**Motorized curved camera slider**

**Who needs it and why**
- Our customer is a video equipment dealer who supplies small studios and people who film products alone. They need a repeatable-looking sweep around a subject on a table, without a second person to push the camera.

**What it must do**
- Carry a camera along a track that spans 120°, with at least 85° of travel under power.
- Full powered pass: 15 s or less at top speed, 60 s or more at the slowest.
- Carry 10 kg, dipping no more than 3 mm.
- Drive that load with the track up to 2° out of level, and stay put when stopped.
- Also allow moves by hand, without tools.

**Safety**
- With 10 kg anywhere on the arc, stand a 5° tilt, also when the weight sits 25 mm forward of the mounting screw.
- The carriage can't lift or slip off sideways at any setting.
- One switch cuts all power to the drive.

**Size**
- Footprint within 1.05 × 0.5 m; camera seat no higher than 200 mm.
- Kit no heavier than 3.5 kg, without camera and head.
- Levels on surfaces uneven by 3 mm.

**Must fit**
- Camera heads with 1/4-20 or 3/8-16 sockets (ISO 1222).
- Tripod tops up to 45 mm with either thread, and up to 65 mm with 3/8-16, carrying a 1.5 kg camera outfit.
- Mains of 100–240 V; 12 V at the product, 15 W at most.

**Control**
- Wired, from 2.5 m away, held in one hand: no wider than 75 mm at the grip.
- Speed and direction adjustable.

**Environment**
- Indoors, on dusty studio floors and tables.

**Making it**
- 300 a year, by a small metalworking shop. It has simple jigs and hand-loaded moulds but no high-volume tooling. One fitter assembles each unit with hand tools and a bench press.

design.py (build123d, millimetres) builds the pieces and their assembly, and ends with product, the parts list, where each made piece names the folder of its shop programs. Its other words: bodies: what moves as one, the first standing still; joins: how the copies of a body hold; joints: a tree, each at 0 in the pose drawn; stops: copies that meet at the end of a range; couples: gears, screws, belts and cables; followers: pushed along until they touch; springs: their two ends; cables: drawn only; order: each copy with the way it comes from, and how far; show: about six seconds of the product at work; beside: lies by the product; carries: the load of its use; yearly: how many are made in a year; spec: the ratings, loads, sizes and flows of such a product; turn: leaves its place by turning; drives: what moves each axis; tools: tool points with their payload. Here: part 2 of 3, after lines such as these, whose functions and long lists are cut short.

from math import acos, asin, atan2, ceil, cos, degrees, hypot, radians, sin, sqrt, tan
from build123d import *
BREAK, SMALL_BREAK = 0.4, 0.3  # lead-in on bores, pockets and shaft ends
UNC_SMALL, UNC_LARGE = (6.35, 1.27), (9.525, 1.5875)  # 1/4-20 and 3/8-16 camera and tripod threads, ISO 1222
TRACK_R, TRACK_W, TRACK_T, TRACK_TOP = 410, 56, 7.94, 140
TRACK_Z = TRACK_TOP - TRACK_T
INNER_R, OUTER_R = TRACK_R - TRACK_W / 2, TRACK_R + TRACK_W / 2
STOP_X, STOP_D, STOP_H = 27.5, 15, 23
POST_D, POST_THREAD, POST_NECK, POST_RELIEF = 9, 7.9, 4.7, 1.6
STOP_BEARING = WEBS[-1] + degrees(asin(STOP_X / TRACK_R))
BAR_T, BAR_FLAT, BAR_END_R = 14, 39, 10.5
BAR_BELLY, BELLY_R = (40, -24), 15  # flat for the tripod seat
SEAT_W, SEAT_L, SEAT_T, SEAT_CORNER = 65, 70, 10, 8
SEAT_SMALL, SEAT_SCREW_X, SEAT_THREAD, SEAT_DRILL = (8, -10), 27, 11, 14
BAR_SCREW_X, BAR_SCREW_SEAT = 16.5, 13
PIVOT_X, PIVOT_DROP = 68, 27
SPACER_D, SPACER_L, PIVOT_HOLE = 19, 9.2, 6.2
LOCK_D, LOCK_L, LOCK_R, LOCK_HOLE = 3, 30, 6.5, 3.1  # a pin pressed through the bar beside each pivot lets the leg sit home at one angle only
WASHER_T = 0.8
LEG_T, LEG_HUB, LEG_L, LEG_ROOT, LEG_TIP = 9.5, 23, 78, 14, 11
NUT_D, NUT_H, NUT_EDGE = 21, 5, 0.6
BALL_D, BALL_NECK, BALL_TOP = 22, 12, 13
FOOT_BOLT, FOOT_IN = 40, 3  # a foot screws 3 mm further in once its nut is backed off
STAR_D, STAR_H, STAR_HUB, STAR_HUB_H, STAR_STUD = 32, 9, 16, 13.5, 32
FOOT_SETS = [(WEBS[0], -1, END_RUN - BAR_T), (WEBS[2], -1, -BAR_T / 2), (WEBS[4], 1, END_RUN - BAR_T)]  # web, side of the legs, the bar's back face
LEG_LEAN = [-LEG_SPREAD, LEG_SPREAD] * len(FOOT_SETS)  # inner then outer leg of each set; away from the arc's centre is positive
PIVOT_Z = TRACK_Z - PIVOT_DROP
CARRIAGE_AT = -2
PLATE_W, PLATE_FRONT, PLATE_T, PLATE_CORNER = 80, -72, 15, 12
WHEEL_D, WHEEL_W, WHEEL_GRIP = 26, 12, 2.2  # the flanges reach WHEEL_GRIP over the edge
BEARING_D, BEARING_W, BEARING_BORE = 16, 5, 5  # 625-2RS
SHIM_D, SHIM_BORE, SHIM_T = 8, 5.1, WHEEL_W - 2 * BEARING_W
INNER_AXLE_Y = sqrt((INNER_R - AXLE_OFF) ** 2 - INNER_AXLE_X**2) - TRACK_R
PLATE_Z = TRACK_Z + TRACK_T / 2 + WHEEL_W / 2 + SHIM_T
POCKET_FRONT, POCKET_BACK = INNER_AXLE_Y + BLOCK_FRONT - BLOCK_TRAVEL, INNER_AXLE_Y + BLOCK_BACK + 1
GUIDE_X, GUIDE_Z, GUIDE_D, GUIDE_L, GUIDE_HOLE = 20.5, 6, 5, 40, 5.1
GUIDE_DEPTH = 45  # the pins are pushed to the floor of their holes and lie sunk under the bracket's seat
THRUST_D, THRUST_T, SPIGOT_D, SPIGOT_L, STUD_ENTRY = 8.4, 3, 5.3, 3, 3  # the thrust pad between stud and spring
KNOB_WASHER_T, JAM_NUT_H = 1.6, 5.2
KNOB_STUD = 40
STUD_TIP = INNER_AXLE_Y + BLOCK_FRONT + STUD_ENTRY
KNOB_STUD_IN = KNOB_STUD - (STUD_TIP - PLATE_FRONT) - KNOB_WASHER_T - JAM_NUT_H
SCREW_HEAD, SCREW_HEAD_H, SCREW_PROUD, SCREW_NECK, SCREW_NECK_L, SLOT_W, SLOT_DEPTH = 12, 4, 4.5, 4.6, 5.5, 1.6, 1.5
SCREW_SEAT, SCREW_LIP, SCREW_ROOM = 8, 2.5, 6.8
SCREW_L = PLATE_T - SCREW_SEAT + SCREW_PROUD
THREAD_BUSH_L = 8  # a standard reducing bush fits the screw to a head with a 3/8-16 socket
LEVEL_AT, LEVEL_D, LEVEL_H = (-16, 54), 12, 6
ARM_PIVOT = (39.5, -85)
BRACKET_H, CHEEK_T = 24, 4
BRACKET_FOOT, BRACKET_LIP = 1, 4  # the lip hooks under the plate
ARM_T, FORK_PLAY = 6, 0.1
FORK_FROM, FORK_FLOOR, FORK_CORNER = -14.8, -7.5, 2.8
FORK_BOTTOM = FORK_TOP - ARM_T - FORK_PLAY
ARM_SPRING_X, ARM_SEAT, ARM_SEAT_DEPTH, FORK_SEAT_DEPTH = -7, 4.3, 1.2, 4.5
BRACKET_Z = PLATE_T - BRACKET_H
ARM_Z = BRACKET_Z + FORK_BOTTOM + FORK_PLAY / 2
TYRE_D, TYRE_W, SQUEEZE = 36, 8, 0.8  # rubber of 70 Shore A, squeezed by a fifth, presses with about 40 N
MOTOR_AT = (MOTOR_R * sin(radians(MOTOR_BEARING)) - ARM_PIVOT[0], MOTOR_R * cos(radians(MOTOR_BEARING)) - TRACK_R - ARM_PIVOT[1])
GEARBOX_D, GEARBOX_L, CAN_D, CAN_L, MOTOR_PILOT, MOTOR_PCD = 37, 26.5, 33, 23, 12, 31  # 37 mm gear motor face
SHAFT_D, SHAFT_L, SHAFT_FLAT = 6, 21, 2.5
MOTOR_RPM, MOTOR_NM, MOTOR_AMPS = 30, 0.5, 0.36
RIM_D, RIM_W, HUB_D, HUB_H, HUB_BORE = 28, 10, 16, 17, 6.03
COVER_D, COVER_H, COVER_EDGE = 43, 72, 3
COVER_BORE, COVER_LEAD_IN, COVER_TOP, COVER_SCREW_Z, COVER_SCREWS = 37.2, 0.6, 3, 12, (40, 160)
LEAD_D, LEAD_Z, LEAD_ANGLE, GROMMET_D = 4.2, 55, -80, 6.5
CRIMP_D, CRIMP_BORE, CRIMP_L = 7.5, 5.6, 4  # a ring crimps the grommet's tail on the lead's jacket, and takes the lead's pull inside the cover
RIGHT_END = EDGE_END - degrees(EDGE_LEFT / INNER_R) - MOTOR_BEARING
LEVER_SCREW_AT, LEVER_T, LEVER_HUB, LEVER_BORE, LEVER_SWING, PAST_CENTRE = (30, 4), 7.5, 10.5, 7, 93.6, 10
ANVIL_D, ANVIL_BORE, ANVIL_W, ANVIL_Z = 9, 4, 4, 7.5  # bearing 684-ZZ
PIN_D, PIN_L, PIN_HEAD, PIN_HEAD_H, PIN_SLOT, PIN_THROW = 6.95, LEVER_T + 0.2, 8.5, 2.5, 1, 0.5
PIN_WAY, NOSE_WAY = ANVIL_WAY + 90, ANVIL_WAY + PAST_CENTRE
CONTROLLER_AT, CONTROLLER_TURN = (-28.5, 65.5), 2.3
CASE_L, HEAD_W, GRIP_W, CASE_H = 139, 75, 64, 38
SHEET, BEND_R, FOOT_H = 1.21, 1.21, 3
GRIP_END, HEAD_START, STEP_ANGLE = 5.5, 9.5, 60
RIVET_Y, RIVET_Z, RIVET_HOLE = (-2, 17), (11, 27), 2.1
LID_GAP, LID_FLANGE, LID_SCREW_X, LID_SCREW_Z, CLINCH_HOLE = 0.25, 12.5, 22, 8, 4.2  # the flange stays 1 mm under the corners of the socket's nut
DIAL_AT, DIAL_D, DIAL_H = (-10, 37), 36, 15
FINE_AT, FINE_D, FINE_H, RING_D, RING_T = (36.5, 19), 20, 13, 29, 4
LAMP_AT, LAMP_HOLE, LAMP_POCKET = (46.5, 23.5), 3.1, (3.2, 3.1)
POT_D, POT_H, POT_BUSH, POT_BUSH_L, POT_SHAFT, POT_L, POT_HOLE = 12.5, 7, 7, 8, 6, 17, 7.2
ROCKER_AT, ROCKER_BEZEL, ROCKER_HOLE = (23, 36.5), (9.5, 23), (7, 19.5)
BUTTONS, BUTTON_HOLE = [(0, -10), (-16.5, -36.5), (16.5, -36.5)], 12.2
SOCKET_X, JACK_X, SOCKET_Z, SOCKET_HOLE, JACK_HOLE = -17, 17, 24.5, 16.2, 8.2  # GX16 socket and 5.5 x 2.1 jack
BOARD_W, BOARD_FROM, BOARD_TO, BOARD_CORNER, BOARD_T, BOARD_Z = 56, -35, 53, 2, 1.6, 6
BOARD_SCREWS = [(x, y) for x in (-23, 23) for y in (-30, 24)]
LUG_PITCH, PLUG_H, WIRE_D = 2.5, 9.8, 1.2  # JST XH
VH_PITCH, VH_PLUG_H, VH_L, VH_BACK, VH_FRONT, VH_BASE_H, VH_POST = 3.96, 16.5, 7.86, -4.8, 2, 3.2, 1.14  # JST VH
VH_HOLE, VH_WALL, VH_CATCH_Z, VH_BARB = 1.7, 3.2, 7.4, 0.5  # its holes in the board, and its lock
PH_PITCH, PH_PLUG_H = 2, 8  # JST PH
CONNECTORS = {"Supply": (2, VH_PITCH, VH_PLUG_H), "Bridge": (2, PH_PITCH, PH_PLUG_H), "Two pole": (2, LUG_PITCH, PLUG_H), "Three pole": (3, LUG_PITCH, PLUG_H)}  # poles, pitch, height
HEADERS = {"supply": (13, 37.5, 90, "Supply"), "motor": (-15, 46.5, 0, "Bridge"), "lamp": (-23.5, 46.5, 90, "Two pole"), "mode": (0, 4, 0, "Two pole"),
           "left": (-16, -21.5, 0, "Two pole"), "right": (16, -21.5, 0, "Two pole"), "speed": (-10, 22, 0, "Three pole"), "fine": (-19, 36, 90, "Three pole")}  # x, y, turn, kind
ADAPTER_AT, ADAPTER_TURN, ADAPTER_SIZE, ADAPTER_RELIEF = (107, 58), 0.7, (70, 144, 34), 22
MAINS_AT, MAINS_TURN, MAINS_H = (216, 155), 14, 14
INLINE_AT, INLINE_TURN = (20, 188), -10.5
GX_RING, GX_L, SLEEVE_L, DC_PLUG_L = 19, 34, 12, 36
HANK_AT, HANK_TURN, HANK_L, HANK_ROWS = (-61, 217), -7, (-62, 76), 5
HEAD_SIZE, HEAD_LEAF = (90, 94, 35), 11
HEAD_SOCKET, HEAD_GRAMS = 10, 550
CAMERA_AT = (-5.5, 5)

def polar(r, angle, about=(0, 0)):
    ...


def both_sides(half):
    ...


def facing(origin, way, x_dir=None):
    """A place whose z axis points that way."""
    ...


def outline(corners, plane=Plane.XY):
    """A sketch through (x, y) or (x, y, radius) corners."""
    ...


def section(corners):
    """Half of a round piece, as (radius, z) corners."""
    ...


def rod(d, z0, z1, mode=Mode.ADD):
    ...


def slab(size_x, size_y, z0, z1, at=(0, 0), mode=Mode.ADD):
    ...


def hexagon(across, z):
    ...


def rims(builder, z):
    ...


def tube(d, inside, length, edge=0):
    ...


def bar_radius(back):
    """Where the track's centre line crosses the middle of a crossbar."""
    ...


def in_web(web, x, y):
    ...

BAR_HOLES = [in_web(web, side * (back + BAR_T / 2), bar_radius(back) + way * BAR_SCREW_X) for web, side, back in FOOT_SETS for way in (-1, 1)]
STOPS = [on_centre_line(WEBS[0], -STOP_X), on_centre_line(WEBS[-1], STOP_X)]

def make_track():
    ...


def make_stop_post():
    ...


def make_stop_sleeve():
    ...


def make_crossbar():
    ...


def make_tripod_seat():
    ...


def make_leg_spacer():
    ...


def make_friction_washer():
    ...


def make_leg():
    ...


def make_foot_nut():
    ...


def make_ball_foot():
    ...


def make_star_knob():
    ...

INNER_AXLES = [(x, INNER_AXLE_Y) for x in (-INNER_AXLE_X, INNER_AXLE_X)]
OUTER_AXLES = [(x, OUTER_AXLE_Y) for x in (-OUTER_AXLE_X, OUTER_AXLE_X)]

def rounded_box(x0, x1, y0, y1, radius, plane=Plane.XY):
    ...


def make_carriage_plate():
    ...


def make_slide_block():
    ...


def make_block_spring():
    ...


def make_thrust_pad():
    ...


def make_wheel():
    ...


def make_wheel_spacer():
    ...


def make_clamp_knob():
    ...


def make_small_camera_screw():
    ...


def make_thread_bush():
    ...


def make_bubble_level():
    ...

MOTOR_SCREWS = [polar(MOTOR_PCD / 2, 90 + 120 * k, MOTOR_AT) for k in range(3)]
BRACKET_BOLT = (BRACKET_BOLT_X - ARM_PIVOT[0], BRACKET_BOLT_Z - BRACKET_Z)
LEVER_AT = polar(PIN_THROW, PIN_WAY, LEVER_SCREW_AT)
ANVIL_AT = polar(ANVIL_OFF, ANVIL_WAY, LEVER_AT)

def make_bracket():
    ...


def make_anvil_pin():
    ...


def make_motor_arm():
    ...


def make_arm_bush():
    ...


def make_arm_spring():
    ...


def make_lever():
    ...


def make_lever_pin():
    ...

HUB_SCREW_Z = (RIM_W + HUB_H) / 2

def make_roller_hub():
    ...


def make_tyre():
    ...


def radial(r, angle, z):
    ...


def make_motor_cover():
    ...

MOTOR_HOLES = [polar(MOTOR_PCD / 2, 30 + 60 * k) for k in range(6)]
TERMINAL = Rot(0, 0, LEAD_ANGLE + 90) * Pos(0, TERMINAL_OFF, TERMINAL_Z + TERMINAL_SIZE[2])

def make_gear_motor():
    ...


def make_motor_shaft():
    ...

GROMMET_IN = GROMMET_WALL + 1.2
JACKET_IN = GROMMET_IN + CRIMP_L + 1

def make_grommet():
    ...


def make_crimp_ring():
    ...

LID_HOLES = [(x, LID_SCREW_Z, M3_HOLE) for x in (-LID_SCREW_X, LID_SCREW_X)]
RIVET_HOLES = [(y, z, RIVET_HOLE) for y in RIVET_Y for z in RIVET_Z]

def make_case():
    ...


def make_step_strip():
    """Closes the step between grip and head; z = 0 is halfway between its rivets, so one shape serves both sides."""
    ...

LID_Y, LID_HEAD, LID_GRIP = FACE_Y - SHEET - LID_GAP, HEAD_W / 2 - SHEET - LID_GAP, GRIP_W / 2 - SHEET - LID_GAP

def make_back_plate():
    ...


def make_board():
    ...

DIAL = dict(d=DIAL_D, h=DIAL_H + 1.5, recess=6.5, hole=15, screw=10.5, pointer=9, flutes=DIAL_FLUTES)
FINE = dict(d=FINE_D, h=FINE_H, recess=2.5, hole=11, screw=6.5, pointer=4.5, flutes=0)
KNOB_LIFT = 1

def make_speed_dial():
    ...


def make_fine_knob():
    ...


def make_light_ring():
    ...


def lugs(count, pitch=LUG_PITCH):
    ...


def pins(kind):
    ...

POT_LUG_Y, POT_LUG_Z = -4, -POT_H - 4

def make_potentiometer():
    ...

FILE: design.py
def make_potentiometer_shaft():
    with BuildPart() as shaft:
        rod(POT_SHAFT, -3, POT_L)
        chamfer(rims(shaft, POT_L), BREAK)
        slab(2, POT_SHAFT, POT_BUSH_L + 1, POT_L, (-2.5, 0), Mode.SUBTRACT)
    return shaft.part


def hex_nut(d, across, height):
    with BuildPart() as nut:
        extrude(hexagon(across, 0), height)
        edge = min(0.3 * across / 3.5, height / 3)
        revolve(section([(d / 2, 0), (across / 2, 0), (across * 0.58, edge * 0.7), (across * 0.58, height - edge * 0.7), (across / 2, height), (d / 2, height)]), Axis.Z, mode=Mode.INTERSECT)
    return nut.part


def make_potentiometer_nut():
    return hex_nut(POT_BUSH, 10, 2)


BUTTON_LUG_Z = -18


def make_push_button():
    with BuildPart() as button:
        revolve(section([(0, -12), (6, -12), (6, 0), (9, 0), (9, 2), (7, 5, 1), (5.6, 5), (5.6, 1), (0, 1)]), Axis.Z)
        for x in lugs(2):
            slab(1.2, 0.5, BUTTON_LUG_Z, -12, (x, 0))
    return button.part


def make_button_cap():
    with BuildPart() as cap:
        rod(11, 3, 10)
        fillet(rims(cap, 10), 1.2)
    return cap.part


def make_button_nut():
    return hex_nut(12, 15, 2.5)


ROCKER_LUGS, ROCKER_LUG_Z = (0, 7), -17


def make_rocker_switch():
    with BuildPart() as switch:
        extrude(rounded_box(-ROCKER_BEZEL[0] / 2, ROCKER_BEZEL[0] / 2, -ROCKER_BEZEL[1] / 2, ROCKER_BEZEL[1] / 2, 1), 2)
        slab(ROCKER_HOLE[0] - 0.2, ROCKER_HOLE[1] - 0.2, -11, 0)
        for end in (-1, 1):
            extrude(outline([(end * 9.6, -SHEET), (end * 10.15, -SHEET), (end * 9.6, -6)], Plane.YZ), 2, both=True)
        slab(5.4, 16, -4, 2, mode=Mode.SUBTRACT)
        for y in ROCKER_LUGS:
            slab(3, 0.6, ROCKER_LUG_Z, -11, (0, y))
    return switch.part


def make_rocker():
    with BuildPart() as rocker:
        extrude(outline([(-6.5, -1), (6.5, -1), (7, 2.4), (0, 2.9, 10), (-6.5, 5)], Plane.YZ), 2.65, both=True)
    return rocker.part


JACK_L = 13


def make_power_jack():
    with BuildPart() as jack:
        rod(10, 0, 2)
        rod(8, -8, 0)
        rod(6.5, -JACK_L, -8)
        rod(5.6, -7.5, 2, Mode.SUBTRACT)
        rod(2, -7.5, 0.5)
    return jack.part


def make_jack_nut():
    return hex_nut(8, 13, 4)


def make_dc_plug():
    with BuildPart() as plug:
        revolve(section([(1.05, -9.5), (2.75, -9.5), (2.75, 1), (5, 1), (5.2, 8, 10), (4.2, 22), (3.3, 22), (2.6, DC_PLUG_L - 2), (0, DC_PLUG_L - 2), (0, 0), (1.05, 0)]), Axis.Z)
        for z in (24, 27, 30):
            revolve(section([(2.2, z), (4, z), (4, z + 1), (2.2, z + 1)]), Axis.Z, mode=Mode.SUBTRACT)
    return plug.part


GX_CUP_Z, GX_NOSE = -14, 7


def make_motor_socket():
    with BuildPart() as socket:
        rod(16, -9, GX_NOSE)
        rod(GX_RING, 0, 1.5)
        rod(12.6, 0, GX_NOSE, Mode.SUBTRACT)
        with Locations(*[(x, 0) for x in lugs(2)]):
            rod(1.8, GX_CUP_Z, -9)
    return socket.part


def make_socket_nut():
    return hex_nut(16, 19, 3)


def gx_tail():
    """Barrel and cable clamp of a GX16 cable connector."""
    revolve(section([(0, 10), (7, 10), (7, 24), (6, 25), (6, GX_L - 2, 1), (0, GX_L - 2)]), Axis.Z)
    slab(15, 6, GX_L - 8, GX_L - 3)
    with Locations(*[facing((x, 0, GX_L - 5.5), (0, 1, 0)) for x in (-5.5, 5.5)]):
        rod(3.5, -4.5, 4.5)


def knurled_ring(z0, z1):
    with BuildSketch(Plane.XY.offset(z0)) as ring:
        Circle(GX_RING / 2)
        with PolarLocations(GX_RING / 2 + 0.3, 18, 10):
            Circle(0.8, mode=Mode.SUBTRACT)
    extrude(ring.sketch, z1 - z0)


def make_motor_plug():
    with BuildPart() as plug:
        rod(18, 2, 11)
        knurled_ring(6, 10)
        rod(16, 2, GX_NOSE, Mode.SUBTRACT)
        rod(12.4, 0, GX_NOSE)
        gx_tail()
    return plug.part


def make_inline_socket():
    with BuildPart() as socket:
        rod(16, -GX_NOSE, 11)
        knurled_ring(0, 4)
        knurled_ring(7, 10)
        rod(12.6, -GX_NOSE, 0, Mode.SUBTRACT)
        gx_tail()
    return socket.part


def make_cable_sleeve():
    with BuildPart() as sleeve:
        revolve(section([(LEAD_D / 2, 0), (3.6, 0), (3.4, SLEEVE_L * 0.6), (2.7, SLEEVE_L), (LEAD_D / 2, SLEEVE_L)]), Axis.Z)
    return sleeve.part


def header(poles):
    long = (poles - 1) * LUG_PITCH + 4.9
    with BuildPart() as piece:
        slab(long, 5.75, 0, 7)
        slab(long - 1.6, 4.2, 2, 7, mode=Mode.SUBTRACT)
        slab(1.2, 2, 3, 7, (0, -2.5), Mode.SUBTRACT)
    return piece.part


def wire_plug(poles):
    long = (poles - 1) * LUG_PITCH + 3.3
    with BuildPart() as piece:
        slab(long, 4.24, 2, PLUG_H)  # a tight fit in its header
        slab(long + 1.5, 4.24, PLUG_H - 1, PLUG_H)
        slab(1, 1.4, 3.2, PLUG_H, (0, -2.2))
    return piece.part


def make_two_pole_header():
    return header(2)


def make_three_pole_header():
    return header(3)


def make_two_pole_plug():
    return wire_plug(2)


def make_three_pole_plug():
    return wire_plug(3)


def make_supply_header():
    with BuildPart() as piece:
        slab(VH_L, VH_FRONT - VH_BACK, 0, VH_BASE_H, (0, (VH_FRONT + VH_BACK) / 2))
        extrude(outline([(VH_FRONT, 0), (VH_WALL, 0), (VH_WALL, VH_CATCH_Z), (VH_WALL + VH_BARB, VH_CATCH_Z), (VH_WALL, VH_CATCH_Z + 2), (VH_FRONT, VH_CATCH_Z + 2)], Plane.YZ), 2.7, both=True)
        for x in pins("Supply"):
            slab(VH_POST, VH_POST, VH_BASE_H, 10.9, (x, 0))
    return piece.part


def make_supply_plug():
    front, hook, latch, under = VH_FRONT - 0.1, VH_WALL + 0.1, VH_WALL + VH_BARB + 0.1, VH_CATCH_Z - 0.2
    with BuildPart() as piece:
        slab(VH_L, front - VH_BACK, VH_BASE_H, VH_PLUG_H, (0, (front + VH_BACK) / 2))
        extrude(outline([(front, 13), (latch, 13), (latch, under), (hook, under), (latch, under - 1.5), (latch + 0.8, under - 1.5), (latch + 0.8, VH_PLUG_H), (latch, VH_PLUG_H),
                         (latch, 14), (front, 14)], Plane.YZ), 2, both=True)
        for x in pins("Supply"):
            slab(VH_POST, VH_POST, VH_BASE_H, 11.5, (x, 0), Mode.SUBTRACT)
    return piece.part


def make_bridge_header():
    with BuildPart() as piece:
        slab(PH_PITCH + 3.9, 4.5, 0, 6)
        slab(PH_PITCH + 2.9, 3.5, 1.7, 6, mode=Mode.SUBTRACT)
        slab(1.2, 2, 2.5, 6, (0, 2), Mode.SUBTRACT)
    return piece.part


def make_bridge_plug():
    with BuildPart() as piece:
        slab(PH_PITCH + 2.9, 3.54, 1.7, PH_PLUG_H)  # a tight fit in its header
        slab(PH_PITCH + 3.8, 3.54, PH_PLUG_H - 1, PH_PLUG_H)
        slab(1, 1, 2.7, PH_PLUG_H, (0, 1.8))
    return piece.part


def make_lamp():
    with BuildPart() as lamp:
        revolve(section([(0, 0), (1.9, 0), (1.9, 1), (1.5, 1), (1.5, 5.16, 1.4), (0, 5.16)]), Axis.Z)
        slab(3, 0.5, -4, 0)
    return lamp.part


def make_rubber_foot():
    with BuildPart() as foot:
        revolve(section([(0, 0), (5, 0), (4.2, -FOOT_H), (0, -FOOT_H)]), Axis.Z)
    return foot.part


def make_rivet():
    with BuildPart() as rivet:
        revolve(section([(0, 1.2), (1.3, 1.2, 1.2), (1.75, 0), (1, 0), (1, -2 * SHEET), (1.75, -2 * SHEET), (1.3, -2 * SHEET - 1.2, 1.2), (0, -2 * SHEET - 1.2)]), Axis.Z)
    return rivet.part


def make_clinch_nut():
    with BuildPart() as nut:
        revolve(section([(1.5, -0.9), (CLINCH_HOLE / 2, -0.9), (CLINCH_HOLE / 2, 0), (3.15, 0), (3.15, 1.5), (1.5, 1.5)]), Axis.Z)
    return nut.part


def make_standoff():
    return tube(CLINCH_HOLE, 3, BOARD_Z)


# ---------------------------------------------------------------- supply

def make_adapter():
    wide, long, high = ADAPTER_SIZE
    with BuildPart() as adapter:
        extrude(rounded_box(-wide / 2, wide / 2, -long / 2, long / 2, 4), high)
        fillet(rims(adapter, 0) + rims(adapter, high), 1.5)
        top = Plane.XY.offset(high)
        extrude(rounded_box(3 - wide / 2, wide / 2 - 3, 3 - long / 2, long / 2 - 3, 1.5, top), -0.6, mode=Mode.SUBTRACT)
        extrude(rounded_box(4 - wide / 2, wide / 2 - 4, 4 - long / 2, long / 2 - 4, 1, top), -0.6)
        slab(2.5, 7, high - 0.8, high, (13 - wide / 2, long / 2 - 10), Mode.SUBTRACT)
        for end in (-1, 1):
            with Locations(facing((2, end * long / 2, high / 2), (0, end, 0))):
                slab(16, 12, 0, 2.5)
                rod(5.6, 0, ADAPTER_RELIEF)
                for k in range(6):
                    rod(9.5 - 0.5 * k, 3 + 3.2 * k, 5.2 + 3.2 * k)
    return adapter.part


MAINS_TAIL = 45


def make_mains_plug():
    with BuildPart() as plug:
        extrude(outline(both_sides([(6, -28, 2), (11.5, -20, 6), (11.5, -6, 3), (15, -3, 1), (15, 0, 1)])), MAINS_H / 2, both=True)
        chamfer(rims(plug, MAINS_H / 2) + rims(plug, -MAINS_H / 2), 0.9)
        for side in (-1, 1):  # finger grips
            extrude(rounded_box(-7, 7, -21, -7, 3, Plane.XY.offset(side * MAINS_H / 2)), -side * 0.8, mode=Mode.SUBTRACT)
        with Locations(facing((0, -27, 0), (0, -1, 0))):
            rod(6, 0, MAINS_TAIL - 27)
            for k in range(4):
                rod(11.5 - 1.2 * k, 2 + 4 * k, 4.6 + 4 * k)
        for x in (-6.35, 6.35):  # two blades at 12.7 mm, NEMA 1-15
            slab(1.5, 17, -3.15, 3.15, (x, 7.5))
    return plug.part


STRAND = LEAD_D + 0.2
BAND_W, BAND_H = HANK_ROWS * STRAND + 0.6, 4 * STRAND + 0.6


def make_hank_band():
    with BuildPart() as band:
        extrude(rounded_box(-BAND_W / 2 - 1, BAND_W / 2 + 1, 0, BAND_H + 2, 2.5, Plane.XZ), 3, both=True)
        extrude(rounded_box(-BAND_W / 2, BAND_W / 2, 1, BAND_H + 1, 1.5, Plane.XZ), 3, both=True, mode=Mode.SUBTRACT)
    return band.part


# ---------------------------------------------------------------- the user's head and camera

def make_tilt_head():
    wide, long, high = HEAD_SIZE
    barrel = (high - HEAD_LEAF - 0.5) / 2
    with BuildPart() as head:
        extrude(rounded_box(-PLATE_W / 2, PLATE_W / 2, -long / 2, long / 2, 10), HEAD_LEAF + 1)
        extrude(outline([(-long / 2 - 2, high - 2 * barrel, barrel - 0.5), (long / 2, high - 2 * barrel, 4), (long / 2, high, 4), (-long / 2 - 2, high, barrel - 0.5)], Plane.YZ), wide / 2, both=True)
        extrude(rounded_box(-wide / 2, wide / 2, -long / 2 - 3, long / 2 + 1, 13), high, mode=Mode.INTERSECT)
        slab(wide, long - 22, high - barrel - 0.5, high - barrel + 0.5, (0, 11), Mode.SUBTRACT)
        for x in (-31.5, -24.5, 24.5, 31.5):
            slab(1, 30, HEAD_LEAF + 2, high, (x, -long / 2 + 10), Mode.SUBTRACT)
        for x in (-28, 28):
            extrude(outline([(-long / 2 - 4, 2, 2), (-long / 2 + 10, 2), (-long / 2 + 10, high - 5), (-long / 2 - 4, high - 5, 9)], Plane.YZ.offset(x)), 3, both=True)
        with BuildSketch(Plane.XY.offset(high - 1.5)):
            with Locations((-13.5, -22), (13.5, -22)):
                SlotOverall(34, 12, 90)
        extrude(amount=2)
        with BuildSketch(Plane.XY.offset(high)):  # sunk screw head
            with Locations((-40, -29)):
                Circle(2.8)
                Circle(2.3, mode=Mode.SUBTRACT)
                RegularPolygon(1.2, 6)
        extrude(amount=-1, mode=Mode.SUBTRACT)
        with Locations(CAMERA_AT):
            rod(UNC_SMALL[0], high, high + 5)
        Hole(UNC_LARGE[0] / 2, HEAD_SOCKET)
    return head.part


def make_camera():
    top, lens_z = 76, 39
    prism = [(-27, 27, 20, 92), (5, 28, 19, 96), (38, 27, 18, 94), (66, 18, 14, 86)]  # y, half widths at foot and crown, height
    lens = [(0, 20), (37, 20), (36, 46), (33, 48), (33, 52), (36.5, 54), (36.5, 62), (35.5, 62), (35.5, 63), (37, 63), (37, 77), (37.5, 78), (37.5, 100), (36.5, 101),
            (36.5, 104), (33, 105), (33, 112), (34.5, 113), (34.5, 123), (33, 125), (27, 125), (26, 121), (0, 123)]
    with BuildPart() as camera:
        extrude(outline([(-55, -27, 16), (73, -27, 18), (77, 8, 40), (72, 34, 8), (56, 34, 7), (50, 24, 8), (-50, 24, 12), (-61, 8, 15)]), top)
        fillet(rims(camera, top), 6)
        chamfer(rims(camera, 0), 2)
        loft([outline([(-foot, 58), (foot, 58), (foot, top - 2, 3), (crown, high, 5), (-crown, high, 5), (-foot, top - 2, 3)], Plane.XZ.offset(-y)) for y, foot, crown, high in prism])
        revolve(outline(lens, Plane.XY.offset(lens_z)), Axis((0, 0, lens_z), (0, 1, 0)))
        with BuildSketch(Plane.XZ.offset(-79)):  # ribs of the zoom ring
            with Locations((0, lens_z)):
                with PolarLocations(37.5, 60):
                    Rectangle(1.2, 1.2)
        extrude(amount=-20, mode=Mode.SUBTRACT)
        with BuildSketch(Plane.XY.offset(92.5)):  # seam of the flash's tongue
            with Locations((0, 20)):
                SlotOverall(40, 17, 90)
                SlotOverall(38.6, 15.6, 90, mode=Mode.SUBTRACT)
        extrude(amount=6, mode=Mode.SUBTRACT)
        for x, long in ((-45, 34), (56, 44)):  # seams of the shoulder plates
            slab(long, 0.7, top - 1, top, (x, -9), Mode.SUBTRACT)
        slab(2.5, 14, top - 8, top, (72, -10), Mode.SUBTRACT)  # strap slot
        with Locations((57, -35, top - 4)):  # thumb rest
            Sphere(15, mode=Mode.SUBTRACT)
        with Locations(facing((-42, 22, lens_z), (0, 1, 0))):  # lens release
            rod(12, 0, 9)
        slab(4, 14, lens_z - 5, lens_z + 5, (-36.5, 58))  # focus switch
        extrude(rounded_box(-46, 42, 6, 62, 3, Plane.XZ.offset(22)), 11)  # screen
        extrude(rounded_box(-42, 38, 10, 58, 1, Plane.XZ.offset(32.5)), 1, mode=Mode.SUBTRACT)
        extrude(rounded_box(-23, 23, 66, 89, 6, Plane.XZ.offset(20)), 14)  # eyecup
        extrude(rounded_box(-13, 13, 71, 84, 2, Plane.XZ.offset(30)), 5, mode=Mode.SUBTRACT)
        slab(18, 25, 90, 99, (0, 0))  # flash shoe
        slab(26, 7, 90, 97, (0, 9))
        slab(5, 25, 98, 99, (0, 0), Mode.SUBTRACT)
        with Locations((0, 8), (0, 3), (-1.2, -2), (1.2, -5)):  # its contacts
            rod(1.8, 98, 98.6)
        with BuildSketch(Plane.XY.offset(top - 3)):  # mode dial
            with Locations((-45, 5)):
                Circle(11)
                with PolarLocations(11.4, 20):
                    Circle(0.9, mode=Mode.SUBTRACT)
        extrude(amount=11)
        with Locations((54, 14)):  # shutter release
            rod(17, top - 3, top + 2)
            rod(10, top, top + 4)
        with Locations((-44, -19), (41, -19), (42, -2)):
            rod(6, top - 2, top + 1.5)
        slab(8, 22, top - 2, top + 4, (31, 6))
        with Locations((30, -13)):  # dioptre wheel
            rod(9, top - 2, top + 5)
        with Locations(facing((55, -25, 36), (0, -1, 0))):  # four-way key
            rod(20, 0, 3)
            rod(8, 0, 4.5)
        Hole(UNC_SMALL[0] / 2, 7)
    return camera.part


# ---------------------------------------------------------------- standard fasteners and bearings

def shank(d, length):
    return section([(0, 0), (d / 2, 0), (d / 2, 0.12 * d - length), (0.38 * d, -length), (0, -length)])


def socket_screw(d, length, head, key, key_depth):
    """head: its half section above the shank."""
    top = max(c[1] for c in head)
    with BuildPart() as screw:
        revolve(shank(d, length), Axis.Z)
        revolve(section(head), Axis.Z)
        extrude(hexagon(key, top), -key_depth, mode=Mode.SUBTRACT)
    return screw.part


def cap_screw(length):
    return socket_screw(5, length, [(0, 0), (4.25, 0), (4.25, 4.5), (3.85, 5), (0, 5)], 4, 2.75)


def button_screw(d, length):
    return socket_screw(d, length, [(0, 0), (0.95 * d, 0), (0.95 * d, 0.1 * d), (0.72 * d, 0.4 * d, 0.6 * d), (0.4 * d, 0.55 * d), (0, 0.55 * d)], {3: 2, 4: 2.5}[d], 0.33 * d)


def countersunk_screw(d, length):
    return socket_screw(d, length, [(0, 0), (1.12 * d, 0), (d / 2, -0.62 * d), (0, -0.62 * d)], {3: 2, 5: 3}[d], 0.44 * d)


def set_screw(d, length):
    with BuildPart() as screw:
        revolve(shank(d, length), Axis.Z)
        extrude(hexagon(d / 2, 0), -0.39 * length, mode=Mode.SUBTRACT)
    return screw.part


def dowel(d, length):
    with BuildPart() as pin:
        rod(d, 0, length)
        chamfer(rims(pin, 0) + rims(pin, length), d / 10)
    return pin.part


def make_foot_bolt():
    with BuildPart() as bolt:
        extrude(hexagon(10, 0), 4)
        revolve(section([(0, 0), (5, 0), (5.8, 0.62), (5.8, 3.38), (5, 4), (0, 4)]), Axis.Z, mode=Mode.INTERSECT)
        revolve(shank(6, FOOT_BOLT), Axis.Z)
    return bolt.part


def make_knob_stud():
    with BuildPart() as stud:
        revolve(shank(6, KNOB_STUD), Axis.Z)
    return stud.part


def make_board_screw():
    with BuildPart() as screw:
        revolve(shank(3, 6), Axis.Z)
        revolve(section([(0, 0), (2.8, 0), (2.8, 2.4, 1.3), (0, 2.4)]), Axis.Z)
        slab(3, 0.7, 1.1, 2.4, mode=Mode.SUBTRACT)
        slab(0.7, 3, 1.1, 2.4, mode=Mode.SUBTRACT)
    return screw.part


def outer_ring(d, inside, width):
    with BuildPart() as ring:
        rod(d, 0, width)
        chamfer(rims(ring, 0) + rims(ring, width), 0.3)
        Hole(inside / 2)
    return ring.part


def make_inner_ring():
    return tube(8.5, BEARING_BORE, BEARING_W)


def make_outer_ring():
    return outer_ring(BEARING_D, 8.7, BEARING_W)


def make_anvil_inner_ring():
    return tube(5.6, ANVIL_BORE, ANVIL_W)


def make_anvil_outer_ring():
    return outer_ring(ANVIL_D, 5.8, ANVIL_W)


# ---------------------------------------------------------------- places

UP, DOWN = (0, 0, 1), (0, 0, -1)
FLIP = Rot(180, 0, 0)


def point(place, *local):
    return list((place * Pos(*(local or (0, 0, 0)))).position)


def way(place, *local):
    return [round(v, 6) for v in Vector(point(place, *(local or UP))) - place.position]


bars = [facing((*in_web(web, side * back, bar_radius(back)), TRACK_Z), (*in_web(web, side, 0), 0), (*in_web(web, 0, side), 0)) for web, side, back in FOOT_SETS]
pivots = [bar * Pos(side * out * PIVOT_X, -PIVOT_DROP, BAR_T) for bar, (web, side, back) in zip(bars, FOOT_SETS) for out in (-1, 1)]
leg_turns = [lean * FOOT_SETS[k // 2][1] for k, lean in enumerate(LEG_LEAN)]
turned = [pivot * Rot(0, 0, turn) for pivot, turn in zip(pivots, leg_turns)]
legs = [pivot * Pos(0, 0, SPACER_L + WASHER_T) for pivot in turned]
tripod_seat = bars[1] * facing((0, BAR_BELLY[1], BAR_T / 2), (0, -1, 0))
leg_tips = [leg * facing((0, -LEG_L, LEG_T / 2), (0, 1, 0)) for leg in legs]
foot_drops = [(PIVOT_Z - BALL_D / 2) / cos(radians(lean)) - LEG_L for lean in LEG_LEAN]
balls = [tip * Pos(0, 0, -drop) for tip, drop in zip(leg_tips, foot_drops)]

carriage = Rot(0, 0, -CARRIAGE_AT) * Pos(0, TRACK_R, PLATE_Z)
block = carriage * Pos(0, INNER_AXLE_Y, 0)
wheels = [carriage * Pos(*at, -SHIM_T - WHEEL_W / 2) for at in OUTER_AXLES + INNER_AXLES]
bearings = [wheel * Pos(0, 0, z) for wheel in wheels for z in (-WHEEL_W / 2, SHIM_T / 2)]
stud = carriage * facing((0, STUD_TIP - KNOB_STUD, GUIDE_Z), (0, -1, 0))
thrust_pad = carriage * facing((0, STUD_TIP, GUIDE_Z), (0, 1, 0))
block_spring = thrust_pad * Pos(0, 0, THRUST_T)
head = carriage * Pos(0, 0, PLATE_T)
bracket = carriage * Pos(*ARM_PIVOT, BRACKET_Z)
arm = carriage * Pos(*ARM_PIVOT, ARM_Z)
arm_spring = arm * facing((ARM_SPRING_X, FORK_FLOOR - FORK_SEAT_DEPTH, ARM_T / 2), (0, 1, 0))
lever = arm * Pos(*LEVER_AT, -LEVER_T - 0.1)
anvil = bracket * Pos(*ANVIL_AT, ANVIL_Z)
motor = arm * Pos(*MOTOR_AT, ARM_T)
tyre = carriage * Pos(*ARM_PIVOT, -SHIM_T - WHEEL_W / 2) * Pos(*MOTOR_AT, 0)
hub = tyre * Pos(0, 0, -RIM_W / 2)
grommet = motor * radial(COVER_D / 2, LEAD_ANGLE, LEAD_Z)
terminal = motor * TERMINAL

case = Pos(*CONTROLLER_AT, FOOT_H) * Rot(0, 0, CONTROLLER_TURN)
board_top = BOARD_Z + BOARD_T
strips = [case * Pos(side * (GRIP_W / 2 - SHEET), 0, sum(RIVET_Z) / 2) * Rot(0, 90 - side * 90, 0) for side in (-1, 1)]
rivets = [case * facing((side * (HEAD_W if y > GRIP_END else GRIP_W) / 2, y, z), (side, 0, 0)) for side in (-1, 1) for y, z, d in RIVET_HOLES]
lid_screws = [case * facing((x, end * CASE_L / 2, z), (0, end, 0)) for end in (-1, 1) for x, z, d in LID_HOLES]
pots = [case * Pos(*DIAL_AT, CASE_H - SHEET), case * facing((SHEET - HEAD_W / 2, *FINE_AT), (-1, 0, 0), (0, 1, 0))]
pot_faces = [pots[0] * Pos(0, 0, SHEET), pots[1] * Pos(0, 0, SHEET + RING_T)]
knobs = [face * Pos(0, 0, KNOB_LIFT) for face in pot_faces]
lamp = case * facing((SHEET + 1 - HEAD_W / 2, *LAMP_AT), (-1, 0, 0), (0, 1, 0))
buttons = [case * Pos(*at, CASE_H) for at in BUTTONS]
switch = case * Pos(*ROCKER_AT, CASE_H)
socket = case * facing((SOCKET_X, CASE_L / 2, SOCKET_Z), (0, 1, 0))
jack = case * facing((JACK_X, CASE_L / 2, SOCKET_Z), (0, 1, 0))
headers = {name: case * Pos(x, y, board_top) * Rot(0, 0, turn) for name, (x, y, turn, kind) in HEADERS.items()}
of_kind = lambda kind: [headers[name] for name in HEADERS if HEADERS[name][3] == kind]
inline = Pos(*INLINE_AT, GX_RING / 2) * Rot(0, 0, INLINE_TURN) * facing((0, 0, 0), (1, 0, 0))
tails = [place * Pos(0, 0, GX_L - 2) for place in (socket, inline * FLIP, inline)]
adapter = Pos(*ADAPTER_AT, 0) * Rot(0, 0, ADAPTER_TURN)
mains = Pos(*MAINS_AT, MAINS_H / 2) * Rot(0, 0, MAINS_TURN)
hank = Pos(*HANK_AT, 0) * Rot(0, 0, HANK_TURN)


def copies(piece, places):
    return [place * piece for place in places]


# ---------------------------------------------------------------- cables

def cable(d, points, start=None, end=None, finish="black rubber", bodies=()):
    """A smooth run through points; bodies carry the first ones, and the rest belong to the frame."""
    spots = [Vector(p) for p in points]
    steps = [(b - a).normalized() for a, b in zip(spots, spots[1:])]
    ways = [Vector(start or steps[0]), *[(a + b).normalized() for a, b in zip(steps, steps[1:])], Vector(end or steps[-1])]
    return {"d": d, "finish": finish, "through": [[bodies[k] if k < len(bodies) else "frame", list(p), list(w)] for k, (p, w) in enumerate(zip(spots, ways))]}


def pole(name, k):
    kind = HEADERS[name][3]
    return point(headers[name], pins(kind)[k], 0, CONNECTORS[kind][2])


def u_turn(x, y, dx, dy, low=24, r=4.5):
    return [(x, y, low + 2 * r), (x + r * dx, y + r * dy, low + r), (x, y, low)]


# Each lead lies in a loop, so that the back drops 45 mm for its plugs to be pulled: the way its cores lie side by side, and its middle's way
LOOPS = {"supply": ((-1, 0, 0), [(19, 24, 26), *u_turn(17, 15, 0, -1, 25.5)[::-1], (13, 30, 33)]),
         "motor": ((0, 1, 0), [(-9, 51.5, 31), *u_turn(6, 52, 1, 0), (-6, 45, 22.5)]),
         "lamp": ((0, 1, 0), [(-22, 46.5, 33), *u_turn(2, 46, 1, 0, 26, 3.8), (-19, 46.5, 26)]),
         "mode": ((1, 0, 0), [(0, -2, 25), (0, 7, 33), *u_turn(0, 28, 0, 1), (0, 9, 24)]),
         **{name: ((1, 0, 0), [(x, -28, 25), (x, -19, 33), *u_turn(x, 4, 0, 1), (x, -16.5, 24)]) for name, x in (("left", -17), ("right", 17))},
         "speed": ((1, 0, 0), [(-10, 22, 33), *u_turn(-10, 0, 0, -1), (-10, 17, 24)]),
         "fine": ((-1, 0, 0), [(-26, 28, 33), *u_turn(-26, 4, 0, -1), (-21, 27, 23)])}


def wire(lug, leaves, name, k, colour):
    """From a lug, leaving it along leaves in the controller's own axes, round its loop and down into pole k of a plug on the board."""
    across, loop = LOOPS[name]
    loop = [point(case, *(Vector(p) + Vector(across) * pins(HEADERS[name][3])[k])) for p in loop]
    return cable(WIRE_D, [lug, *loop, pole(name, k)], way(case, *leaves), DOWN, f"{colour} plastic")


def hank_turns():
    """The extension's 3 m stands on edge: leftward through the outer loops and back through the inner ones, all drawn in at the waist by the band."""
    rows = [k - (HANK_ROWS - 1) / 2 for k in range(HANK_ROWS)]
    loops, points, inner = [(1, row) for row in rows[::-1]] + [(0, row) for row in rows], [], 3.1 * LEAD_D
    outer, waist = inner + STRAND, 1 + BAND_H / 2
    for (nest, row), (next_nest, next_row) in zip(loops, [*loops[1:], loops[-1]]):
        r, off = inner + STRAND * nest, STRAND * (nest + 0.5)
        points += [(STRAND * row, y, waist + off) for y in (-5, 5)]
        points += [(6.5 * row, *polar(r, 90 - 45 * k, (HANK_L[1] - outer, outer + LEAD_D))) for k in range(5)]
        points += [(STRAND * row, y, waist - off) for y in (5, -5)]
        points += [(5.2 * (row + (next_row - row) * k / 4) - 13 - 3 * (nest - next_nest), *polar(r + STRAND * (next_nest - nest) * k / 4, 270 - 45 * k, (HANK_L[0] + outer, outer + LEAD_D))) for k in range(5)]
    return [point(hank, *p) for p in points[:-5]]


def motor_core(k, colour):
    """From the end of the jacket round under the cover's top, 110 mm, so that its plug is reached with the cover off"""
    apart = (k - 0.5) * (WIRE_D + 0.2)
    loop = [point(motor, *polar(10 if turn == 1 else 14.5, LEAD_ANGLE + 45 * turn), LEAD_Z + 1.6 * (turn - 1) + apart) for turn in range(1, 8)]
    points = [point(grommet, apart, 0, -JACKET_IN), *loop, point(terminal, lugs(2)[k], -5, PLUG_H + 4), point(terminal, lugs(2)[k], 0, PLUG_H)]
    return cable(WIRE_D, points, way(grommet, *DOWN), DOWN, f"{colour} plastic", ["motor arm"] * len(points))


def lying(d, spots):
    return [(x, y, d / 2 + (rest[0] if rest else 0)) for x, y, *rest in spots]


MAINS_D, DC_D = 3.6, 2.6
DC_COIL = [(102, 150), *[(x, y, 3 * k + rise) for k in range(3) for x, y, rise in
                         [(80, 139, 0), (56, 135, 0), (44, 145, 0), (56, 154, 0), (80, 149, 1), (108, 140, 2), (135, 137, 3), (146, 148, 3), (135, 158, 3), (108, 147, 3)]][:-2],
           (140, 163, 12), (120, 173, 15)]

cables = [
    cable(LEAD_D, [point(grommet, 0, 0, -JACKET_IN), point(grommet, 0, 0, 5), (82, 314, 198), (112, 303, 158), (138, 325, 118), (166, 346, 89), (203, 345, 59), (234, 324, 29),
                   *lying(LEAD_D, [(249, 291, 5), (240, 250), (214, 213), (174, 186), (122, 177), (92, 176, 3)]), point(tails[2], 0, 0, SLEEVE_L), point(tails[2])],
          way(grommet), way(tails[2], *DOWN), bodies=["motor arm"] * 4),
    motor_core(0, "red"), motor_core(1, "black"),
    cable(LEAD_D, [point(tails[0]), point(tails[0], 0, 0, SLEEVE_L), point(hank, 11.5, -16, 24), *hank_turns(), point(tails[1], 0, 0, SLEEVE_L), point(tails[1])], way(tails[0]), way(tails[1], *DOWN)),
    cable(DC_D, [point(jack, 0, 0, DC_PLUG_L), (-22, 200, 24), (-21, 222, 14), *lying(DC_D, [(-11, 235, 5), (4, 238), (24, 237), (55, 231), (91, 212, 4), (104, 188, 7), (110, 168, 3)]),
                 *lying(DC_D, DC_COIL), point(adapter, 2, ADAPTER_SIZE[1] / 2 + ADAPTER_RELIEF, ADAPTER_SIZE[2] / 2)], way(jack), way(adapter, 0, -1, 0)),
    cable(MAINS_D, [point(adapter, 2, -ADAPTER_SIZE[1] / 2 - ADAPTER_RELIEF, ADAPTER_SIZE[2] / 2),
                    *lying(MAINS_D, [(119, -52, 10), (140, -63, 5), (164, -66, 4), (195, -58, 4), (228, -46, 4), (249, -55), (258, -80), (263, -109), (253, -130), (228, -138), (200, -129, 4),
                                     (173, -102), (160, -71), (168, -44), (196, -30), (220, -41), (229, -71), (221, -104), (203, -127), (180, -134), (149, -124), (121, -98), (111, -65),
                                     (118, -41), (140, -25), (176, -14), (211, 9), (237, 27), (248, 51), (242, 84)]), point(mains, 0, -MAINS_TAIL, 0)],
          way(adapter, 0, -1, 0), way(mains, 0, 1, 0)),
    cable(WIRE_D, [point(case, JACK_X + 1.5, CASE_L / 2 - JACK_L, SOCKET_Z), point(switch, 0, ROCKER_LUGS[1] + 0.3, ROCKER_LUG_Z + 2)], way(case, 0, -1, 0), finish="red plastic"),
    wire(point(switch, 0, ROCKER_LUGS[0] - 0.3, ROCKER_LUG_Z + 2), (0, -1, 0), "supply", 0, "red"),
    wire(point(case, JACK_X - 1.5, CASE_L / 2 - JACK_L, SOCKET_Z), (0, -1, 0), "supply", 1, "black"),
    *[wire(point(socket, x, 0, GX_CUP_Z), (0, -1, 0), "motor", k, colour) for k, (x, colour) in enumerate(zip(lugs(2), ("red", "black")))],
    *[wire(point(lamp, x, 0, -4), (1, 0, 0), "lamp", k, colour) for k, (x, colour) in enumerate(zip(lugs(2), ("black", "red")))],
    *[wire(point(pots[0], x, POT_LUG_Y - 0.25, POT_LUG_Z + 1), (0, -1, 0), "speed", k, "yellow") for k, x in enumerate(lugs(3))],
    *[wire(point(pots[1], x, POT_LUG_Y - 0.25, POT_LUG_Z + 1), UP, "fine", k, "green") for k, x in enumerate(lugs(3))],
    *[wire(point(button, x, 0.25, BUTTON_LUG_Z + 2), (0, 1, 0), name, k, "blue") for button, name in zip(buttons, ("mode", "left", "right")) for k, x in enumerate(lugs(2))],
]


if __name__ == "__main__":
    assembly = Compound(children=[
        Pos(0, 0, TRACK_Z) * make_track(),  # Track-1
        *copies(make_stop_post(), [Pos(*at, TRACK_TOP) for at in STOPS]),  # Stop post
        *copies(make_stop_sleeve(), [Pos(*at, TRACK_TOP) for at in STOPS]),  # Stop sleeve
        *copies(make_crossbar(), bars),  # Crossbar
        *copies(cap_screw(20), [Pos(*at, TRACK_Z - BAR_SCREW_SEAT) * FLIP for at in BAR_HOLES]),  # Bar screw
        tripod_seat * make_tripod_seat(),  # Tripod seat-1
        *copies(countersunk_screw(5, 20), [tripod_seat * Pos(x, 0, SEAT_T) for x in (-SEAT_SCREW_X, SEAT_SCREW_X)]),  # Seat screw
        *copies(dowel(LOCK_D, LOCK_L), [pivot * Pos(0, LOCK_R, -BAR_T) for pivot in turned]),  # Lock pin
        *copies(make_leg_spacer(), turned),  # Leg spacer
        *copies(make_friction_washer(), [pivot * Pos(0, 0, SPACER_L) for pivot in turned]),  # Friction washer
        *copies(make_leg(), legs),  # Leg
        *copies(make_star_knob(), [pivot * Pos(0, 0, SPACER_L + WASHER_T + LEG_T) for pivot in pivots]),  # Star knob
        *copies(make_foot_nut(), [tip * Pos(0, 0, -NUT_H) for tip in leg_tips]),  # Foot nut
        *copies(make_foot_bolt(), [ball * FLIP for ball in balls]),  # Foot bolt
        *copies(make_ball_foot(), balls),  # Ball foot
        carriage * make_carriage_plate(),  # Carriage plate-1
        block * make_slide_block(),  # Slide block-1
        block_spring * make_block_spring(),  # Block spring-1
        thrust_pad * make_thrust_pad(),  # Thrust pad-1
        *copies(dowel(GUIDE_D, GUIDE_L), [carriage * facing((x, PLATE_FRONT + GUIDE_DEPTH - GUIDE_L, GUIDE_Z), (0, 1, 0)) for x in (-GUIDE_X, GUIDE_X)]),  # Guide pin
        *copies(make_wheel(), wheels),  # Wheel
        *copies(make_inner_ring(), bearings),  # Inner ring
        *copies(make_outer_ring(), bearings),  # Outer ring
        *copies(make_wheel_spacer(), [bearing * Pos(0, 0, BEARING_W) for bearing in bearings]),  # Wheel spacer
        *copies(cap_screw(25), [wheel * Pos(0, 0, -WHEEL_W / 2) * FLIP for wheel in wheels]),  # Axle screw
        stud * make_knob_stud(),  # Knob stud-1
        stud * Pos(0, 0, -KNOB_STUD_IN) * make_clamp_knob(),  # Clamp knob-1
        stud * Pos(0, 0, -KNOB_STUD_IN - JAM_NUT_H) * hex_nut(6, 10, JAM_NUT_H),  # Jam nut-1
        carriage * facing((0, PLATE_FRONT, GUIDE_Z), (0, -1, 0)) * tube(12, 6.4, KNOB_WASHER_T),  # Knob washer-1
        carriage * Pos(0, 0, SCREW_SEAT) * FLIP * make_small_camera_screw(),  # Small camera screw-1
        head * make_thread_bush(),  # Thread bush-1
        carriage * Pos(*LEVEL_AT, PLATE_T - LEVEL_H) * make_bubble_level(),  # Bubble level-1
        head * make_tilt_head(),  # Tilt head-1
        head * Pos(*CAMERA_AT, HEAD_SIZE[2] + 0.5) * make_camera(),  # Camera-1
        bracket * make_bracket(),  # Bracket-1
        bracket * facing((BRACKET_BOLT[0], BRACKET_FOOT, BRACKET_BOLT[1]), (0, -1, 0)) * countersunk_screw(5, 25),  # Bracket bolt-1
        bracket * Pos(0, 0, BRACKET_H) * countersunk_screw(5, 20),  # Pivot screw-1
        bracket * Pos(0, 0, FORK_BOTTOM) * make_arm_bush(),  # Arm bush-1
        bracket * Pos(*ANVIL_AT, 0) * make_anvil_pin(),  # Anvil pin-1
        anvil * make_anvil_inner_ring(),  # Anvil inner ring-1
        anvil * make_anvil_outer_ring(),  # Anvil outer ring-1
        arm * make_motor_arm(),  # Motor arm-1
        arm_spring * make_arm_spring(),  # Arm spring-1
        lever * make_lever(),  # Lever-1
        arm * Pos(*LEVER_AT, -PIN_L) * Rot(0, 0, PIN_WAY) * FLIP * make_lever_pin(),  # Lever pin-1
        arm * Pos(*LEVER_SCREW_AT, ARM_T) * button_screw(4, 12),  # Lever screw-1
        motor * make_gear_motor(),  # Gear motor-1
        motor * make_motor_shaft(),  # Motor shaft-1
        *copies(countersunk_screw(3, 10), [arm * Pos(*at, 0) * FLIP for at in MOTOR_SCREWS]),  # Motor screw
        hub * make_roller_hub(),  # Roller hub-1
        tyre * make_tyre(),  # Tyre-1
        hub * radial(SHAFT_FLAT + 5, 0, HUB_SCREW_Z) * set_screw(4, 5),  # Hub screw-1
        motor * make_motor_cover(),  # Motor cover-1
        *copies(set_screw(3, 3), [motor * radial(GEARBOX_D / 2 + 3, angle, COVER_SCREW_Z) for angle in COVER_SCREWS]),  # Cover screw
        grommet * make_grommet(),  # Grommet-1
        grommet * Pos(0, 0, -GROMMET_IN - CRIMP_L) * make_crimp_ring(),  # Crimp ring-1
        case * make_case(),  # Case-1
        *copies(make_step_strip(), strips),  # Step strip
        *copies(make_rivet(), rivets),  # Rivet
        case * make_back_plate(),  # Back plate-1
        *copies(make_clinch_nut(), [place * Pos(0, 0, -2 * SHEET - LID_GAP) * FLIP for place in lid_screws]),  # Clinch nut
        *copies(button_screw(3, 6), lid_screws),  # Lid screw
        *copies(make_rubber_foot(), [case * Pos(x, y, 0) for x in (-LID_SCREW_X, LID_SCREW_X) for y in (10 - LID_Y, LID_Y - 10)]),  # Rubber foot
        *copies(make_standoff(), [case * Pos(*at, 0) for at in BOARD_SCREWS]),  # Standoff
        case * Pos(0, 0, BOARD_Z) * make_board(),  # Board-1
        *copies(make_board_screw(), [case * Pos(*at, board_top) for at in BOARD_SCREWS]),  # Board screw
        headers["supply"] * make_supply_header(),  # Supply header-1
        headers["supply"] * make_supply_plug(),  # Supply plug-1
        headers["motor"] * make_bridge_header(),  # Bridge header-1
        headers["motor"] * make_bridge_plug(),  # Bridge plug-1
        *copies(make_two_pole_header(), of_kind("Two pole")),  # Two pole header
        *copies(make_two_pole_plug(), [*of_kind("Two pole"), terminal]),  # Two pole plug
        *copies(make_three_pole_header(), of_kind("Three pole")),  # Three pole header
        *copies(make_three_pole_plug(), of_kind("Three pole")),  # Three pole plug
        *copies(make_potentiometer(), pots),  # Potentiometer
        *copies(make_potentiometer_shaft(), pots),  # Potentiometer shaft
        *copies(make_potentiometer_nut(), pot_faces),  # Potentiometer nut
        knobs[0] * make_speed_dial(),  # Speed dial-1
        knobs[1] * make_fine_knob(),  # Fine knob-1
        *copies(set_screw(3, 8), [knob * radial(1.5 + 8, 180, size["screw"]) for knob, size in zip(knobs, (DIAL, FINE))]),  # Knob screw
        pots[1] * Pos(0, 0, SHEET) * make_light_ring(),  # Light ring-1
        lamp * make_lamp(),  # Lamp-1
        *copies(make_push_button(), buttons),  # Push button
        *copies(make_button_cap(), buttons),  # Button cap
        *copies(make_button_nut(), [button * Pos(0, 0, -SHEET - 2.5) for button in buttons]),  # Button nut
        switch * make_rocker_switch(),  # Rocker switch-1
        switch * make_rocker(),  # Rocker-1
        jack * make_power_jack(),  # Power jack-1
        jack * Pos(0, 0, -SHEET - 4) * make_jack_nut(),  # Jack nut-1
        jack * Pos(0, 0, 2) * make_dc_plug(),  # DC plug-1
        socket * make_motor_socket(),  # Motor socket-1
        socket * Pos(0, 0, -SHEET - 3) * make_socket_nut(),  # Socket nut-1
        *copies(make_motor_plug(), [socket, inline * FLIP]),  # Motor plug
        inline * make_inline_socket(),  # Inline socket-1
        *copies(make_cable_sleeve(), tails),  # Cable sleeve
        hank * make_hank_band(),  # Hank band-1
        adapter * make_adapter(),  # Adapter-1
        mains * make_mains_plug(),  # Mains plug-1
    ])


# ---------------------------------------------------------------- product

ALU, SHEET_ALU, STAINLESS, BLACK = "aluminium 6061-T6", "aluminium 5052-H32", "stainless steel 303", "#22262b anodised"
LEFT_END = degrees(asin((PLATE_W + STOP_D) / 2 / TRACK_R)) - STOP_BEARING
TRAVEL = [LEFT_END - CARRIAGE_AT, RIGHT_END - CARRIAGE_AT]
GEARING = INNER_R / (TYRE_D / 2)
WHEEL_NAMES = ["outer left wheel", "outer right wheel", "inner left wheel", "inner right wheel"]
LEG_NAMES = [f"{where} {which} leg" for where in ("left", "middle", "right") for which in ("inner", "outer")]
STAR_NAMES, FOOT_NAMES, NUT_NAMES = ([leg.replace("leg", part) for leg in LEG_NAMES] for part in ("star knob", "foot", "lock nut"))
BUTTON_NAMES = ["mode button", "left button", "right button"]


def named(piece, *numbers):
    return [f"{piece}-{k}" for k in numbers]


def every(piece, count):
    return named(piece, *range(1, count + 1))


def on_board(part):
    return [copy for kind in CONNECTORS for copy in every(f"{kind} {part}", len(of_kind(kind)))]


def male(d, pitch, z0, z1, at=(0, 0)):
    return {"male": True, "d": d, "pitch": pitch, "from": [*at, z0], "to": [*at, z1]}


def female(*sizes):
    return {**male(*sizes), "male": False}


def made(name, material=ALU, finish=BLACK, **more):
    return {name: {"folder": name.lower().replace(" ", "_"), "material": material, "finish": finish, **more}}


def unit(sold_as, grams, finish="black plastic", material="ABS", **more):
    return {"bought": sold_as, "grams": grams, "finish": finish, "material": material, **more}


def joint(name, kind, on, place, axis=UP, **more):
    return {"name": name, "type": kind, "on": on, "moves": name, "at": point(place), "axis": way(place, *axis), **more}


def put(names, place=Location(), side=UP, travel=30):
    return {"put": [names] if isinstance(names, str) else names, "from": way(place, *side), "travel": travel}


def wheel_steps(k):
    rings = lambda n: [f"Inner ring-{n}", f"Outer ring-{n}"]
    return {"group": WHEEL_NAMES[k], "steps": [put(f"Wheel-{k + 1}"), put(rings(2 * k + 1), side=DOWN), put(f"Wheel spacer-{2 * k + 1}"), put(rings(2 * k + 2))]}


def leg_steps(k):
    n, pivot = k + 1, pivots[k]
    return [{"group": f"foot {n}", "steps": [put(f"Foot bolt-{n}"), put(f"Ball foot-{n}", balls[k], DOWN), put(f"Foot nut-{n}", balls[k], travel=45)]},
            {"group": LEG_NAMES[k], "steps": [put(f"Leg-{n}"), put(f"@foot {n}", balls[k], DOWN), put(f"Star knob-{n}", pivot, travel=45),
                                              put(f"Friction washer-{n}", pivot, DOWN), put(f"Leg spacer-{n}", pivot, DOWN)]},
            put(f"@{LEG_NAMES[k]}", pivot)]


GEAR_MOTOR = f"37 mm DC gear motor 12 V {MOTOR_RPM} rpm {MOTOR_NM} N m at {MOTOR_AMPS} A, spur gearbox 168:1, stall 1.2 A, with JST XH socket"
POTENTIOMETER, BUTTON, SWITCH = "12 mm potentiometer 10k linear", "12 mm momentary push button 1 A, sprung", "slim snap-in rocker switch 6 A"
BRIGHT = {"finish": "stainless steel"}
NICKEL = dict(finish="nickel", material="brass C360")

product = {
    "name": "Motorized 120 degree curved camera slider",
    "yearly": 300,
    "pieces": {
        **made("Track"), **made("Crossbar"), **made("Leg"), **made("Leg spacer"), **made("Foot nut"),
        **made("Tripod seat", threads=[female(*UNC_LARGE, 0, SEAT_T), female(*UNC_SMALL, 0, SEAT_T, SEAT_SMALL)]),
        **made("Stop post", "free-cutting steel 11SMnPb30", "blackened steel", threads=[male(6, 1, -POST_RELIEF, -POST_THREAD)]),
        **made("Stop sleeve", "rubber EPDM", "black rubber"),
        **made("Friction washer", "phenolic laminate", "black plastic"),
        **made("Ball foot", "rubber NR", "black rubber"),
        **made("Carriage plate", threads=[{**female(6, 1, 0, 0), "from": [0, PLATE_FRONT, GUIDE_Z], "to": [0, POCKET_FRONT, GUIDE_Z]}]),
        **made("Slide block"), **made("Clamp knob"),
        **made("Thrust pad", STAINLESS, "stainless steel"),
        **made("Wheel", "acetal (POM)", "black plastic"),
        **made("Wheel spacer", STAINLESS, "stainless steel"),
        **made("Block spring", "spring steel", "steel"),
        **made("Small camera screw", STAINLESS, "stainless steel", threads=[male(*UNC_SMALL, -SCREW_NECK_L, -SCREW_L)]),
        **made("Bracket"), **made("Motor arm"), **made("Lever"), **made("Motor cover"),
        **made("Arm bush", "phosphor bronze", "bronze"),
        **made("Arm spring", "spring steel", "steel"),
        **made("Lever pin", STAINLESS, "stainless steel"),
        **made("Roller hub", finish="aluminium"),
        **made("Tyre", "rubber NR", "black rubber"),
        **made("Case", SHEET_ALU), **made("Step strip", SHEET_ALU), **made("Back plate", SHEET_ALU),
        **made("Speed dial"), **made("Fine knob"),
        **made("Light ring", "acrylic", "white plastic"),
        **made("Board", "FR4", "green"),
        **made("Anvil pin", STAINLESS, "stainless steel"),
        "Bar screw": {"bought": "ISO4762 M5x20", **BRIGHT},
        "Seat screw": {"bought": "ISO10642 M5x20", **BRIGHT},
        "Lock pin": {"bought": f"ISO2338 {LOCK_D}x{LOCK_L}"},
        "Axle screw": {"bought": "ISO4762 M5x25", **BRIGHT},
        "Foot bolt": {"bought": f"ISO4017 M6x{FOOT_BOLT}"},
        "Guide pin": {"bought": f"ISO2338 {GUIDE_D}x{GUIDE_L}"},
        "Inner ring": {"bought": "BEARING 625"},
        "Outer ring": {"bought": "BEARING 625"},
        "Knob stud": {"bought": f"ROD M6x{KNOB_STUD}"},
        "Jam nut": {"bought": "ISO4032 M6"},
        "Knob washer": {"bought": "ISO7089 M6"},
        "Bracket bolt": {"bought": "ISO10642 M5x25", **BRIGHT},
        "Pivot screw": {"bought": "ISO10642 M5x20", **BRIGHT},
        "Anvil inner ring": {"bought": "BEARING 684"},
        "Anvil outer ring": {"bought": "BEARING 684"},
        "Lever screw": {"bought": "ISO7380 M4x12", **BRIGHT},
        "Motor screw": {"bought": "ISO10642 M3x10"},
        "Hub screw": {"bought": "ISO4026 M4x5"},
        "Cover screw": {"bought": "ISO4026 M3x3", "finish": "blackened steel"},
        "Knob screw": {"bought": "ISO4026 M3x8", "finish": "blackened steel"},
        "Rivet": {"bought": f"RIVET 2x{2 * SHEET}", "finish": "black paint"},
        "Clinch nut": {"bought": "CLINCH M3"},
        "Lid screw": {"bought": "ISO7380 M3x6", "finish": "blackened steel"},
        "Standoff": {"bought": f"STANDOFF M3x{BOARD_Z}"},
        "Board screw": {"bought": "ISO7045 M3x6"},
        "Rubber foot": {"bought": f"FOOT 10x{FOOT_H}"},
        "Lamp": {"bought": "LED 3", "finish": "red plastic"},
        "Power jack": {"bought": "JACK 5.5x2.1"},
        "Jack nut": {"bought": "ISO4035 M8x1"},
        "Star knob": unit(f"star knob {STAR_D} mm with steel stud M6x{STAR_STUD}", 18, material="PA6", threads=[male(6, 1, 0, -STAR_STUD)]),
        "Thread bush": unit("reducing bush 3/8-16 to 1/4-20, slotted", 2, threads=[male(*UNC_LARGE, 0, THREAD_BUSH_L), female(*UNC_SMALL, 0, THREAD_BUSH_L)], **NICKEL),
        "Bubble level": unit("bull's-eye level 12 x 6", 1, "#b8e04a plastic", "acrylic"),
        "Gear motor": unit(GEAR_MOTOR, 178, "zinc steel", "mild steel S235", threads=[female(3, 0.5, 0, 6, at) for at in MOTOR_HOLES]),
        "Motor shaft": unit(GEAR_MOTOR, 7, "steel", "steel C45"),
        "Grommet": unit("sleeve grommet for a 4.2 mm cable", 0.3, "black rubber", "rubber"),
        "Crimp ring": unit("crimp ferrule 7.5 x 4", 0.3, "aluminium", "aluminium 1050-H14"),
        "Potentiometer": unit(POTENTIOMETER, 4, "zinc", "zinc", threads=[male(POT_BUSH, 0.75, 0, POT_BUSH_L)]),
        "Potentiometer shaft": unit(POTENTIOMETER, 1.5, "aluminium", ALU),
        "Potentiometer nut": unit("panel nut M7x0.75", 0.8, threads=[female(POT_BUSH, 0.75, 0, 2)], **NICKEL),
        "Push button": unit(BUTTON, 3, threads=[male(12, 1, 0, -12)]),
        "Button cap": unit(BUTTON, 0.7, "#d8322a plastic"),
        "Button nut": unit("panel nut M12x1", 1.7, threads=[female(12, 1, 0, 2.5)], **NICKEL),
        "Rocker switch": unit(SWITCH, 2, material="PA6"),
        "Rocker": unit(SWITCH, 0.4, material="PA6"),
        "Motor socket": unit("GX16 two-pole panel socket 7 A, keyed", 9, threads=[male(16, 1, 0, -9), male(16, 1, 1.5, GX_NOSE)], **NICKEL),
        "Socket nut": unit("panel nut M16x1", 2.7, threads=[female(16, 1, 0, 3)], **NICKEL),
        "Motor plug": unit("GX16 two-pole cable plug 7 A, keyed", 14, threads=[female(16, 1, 2, GX_NOSE)], **NICKEL),
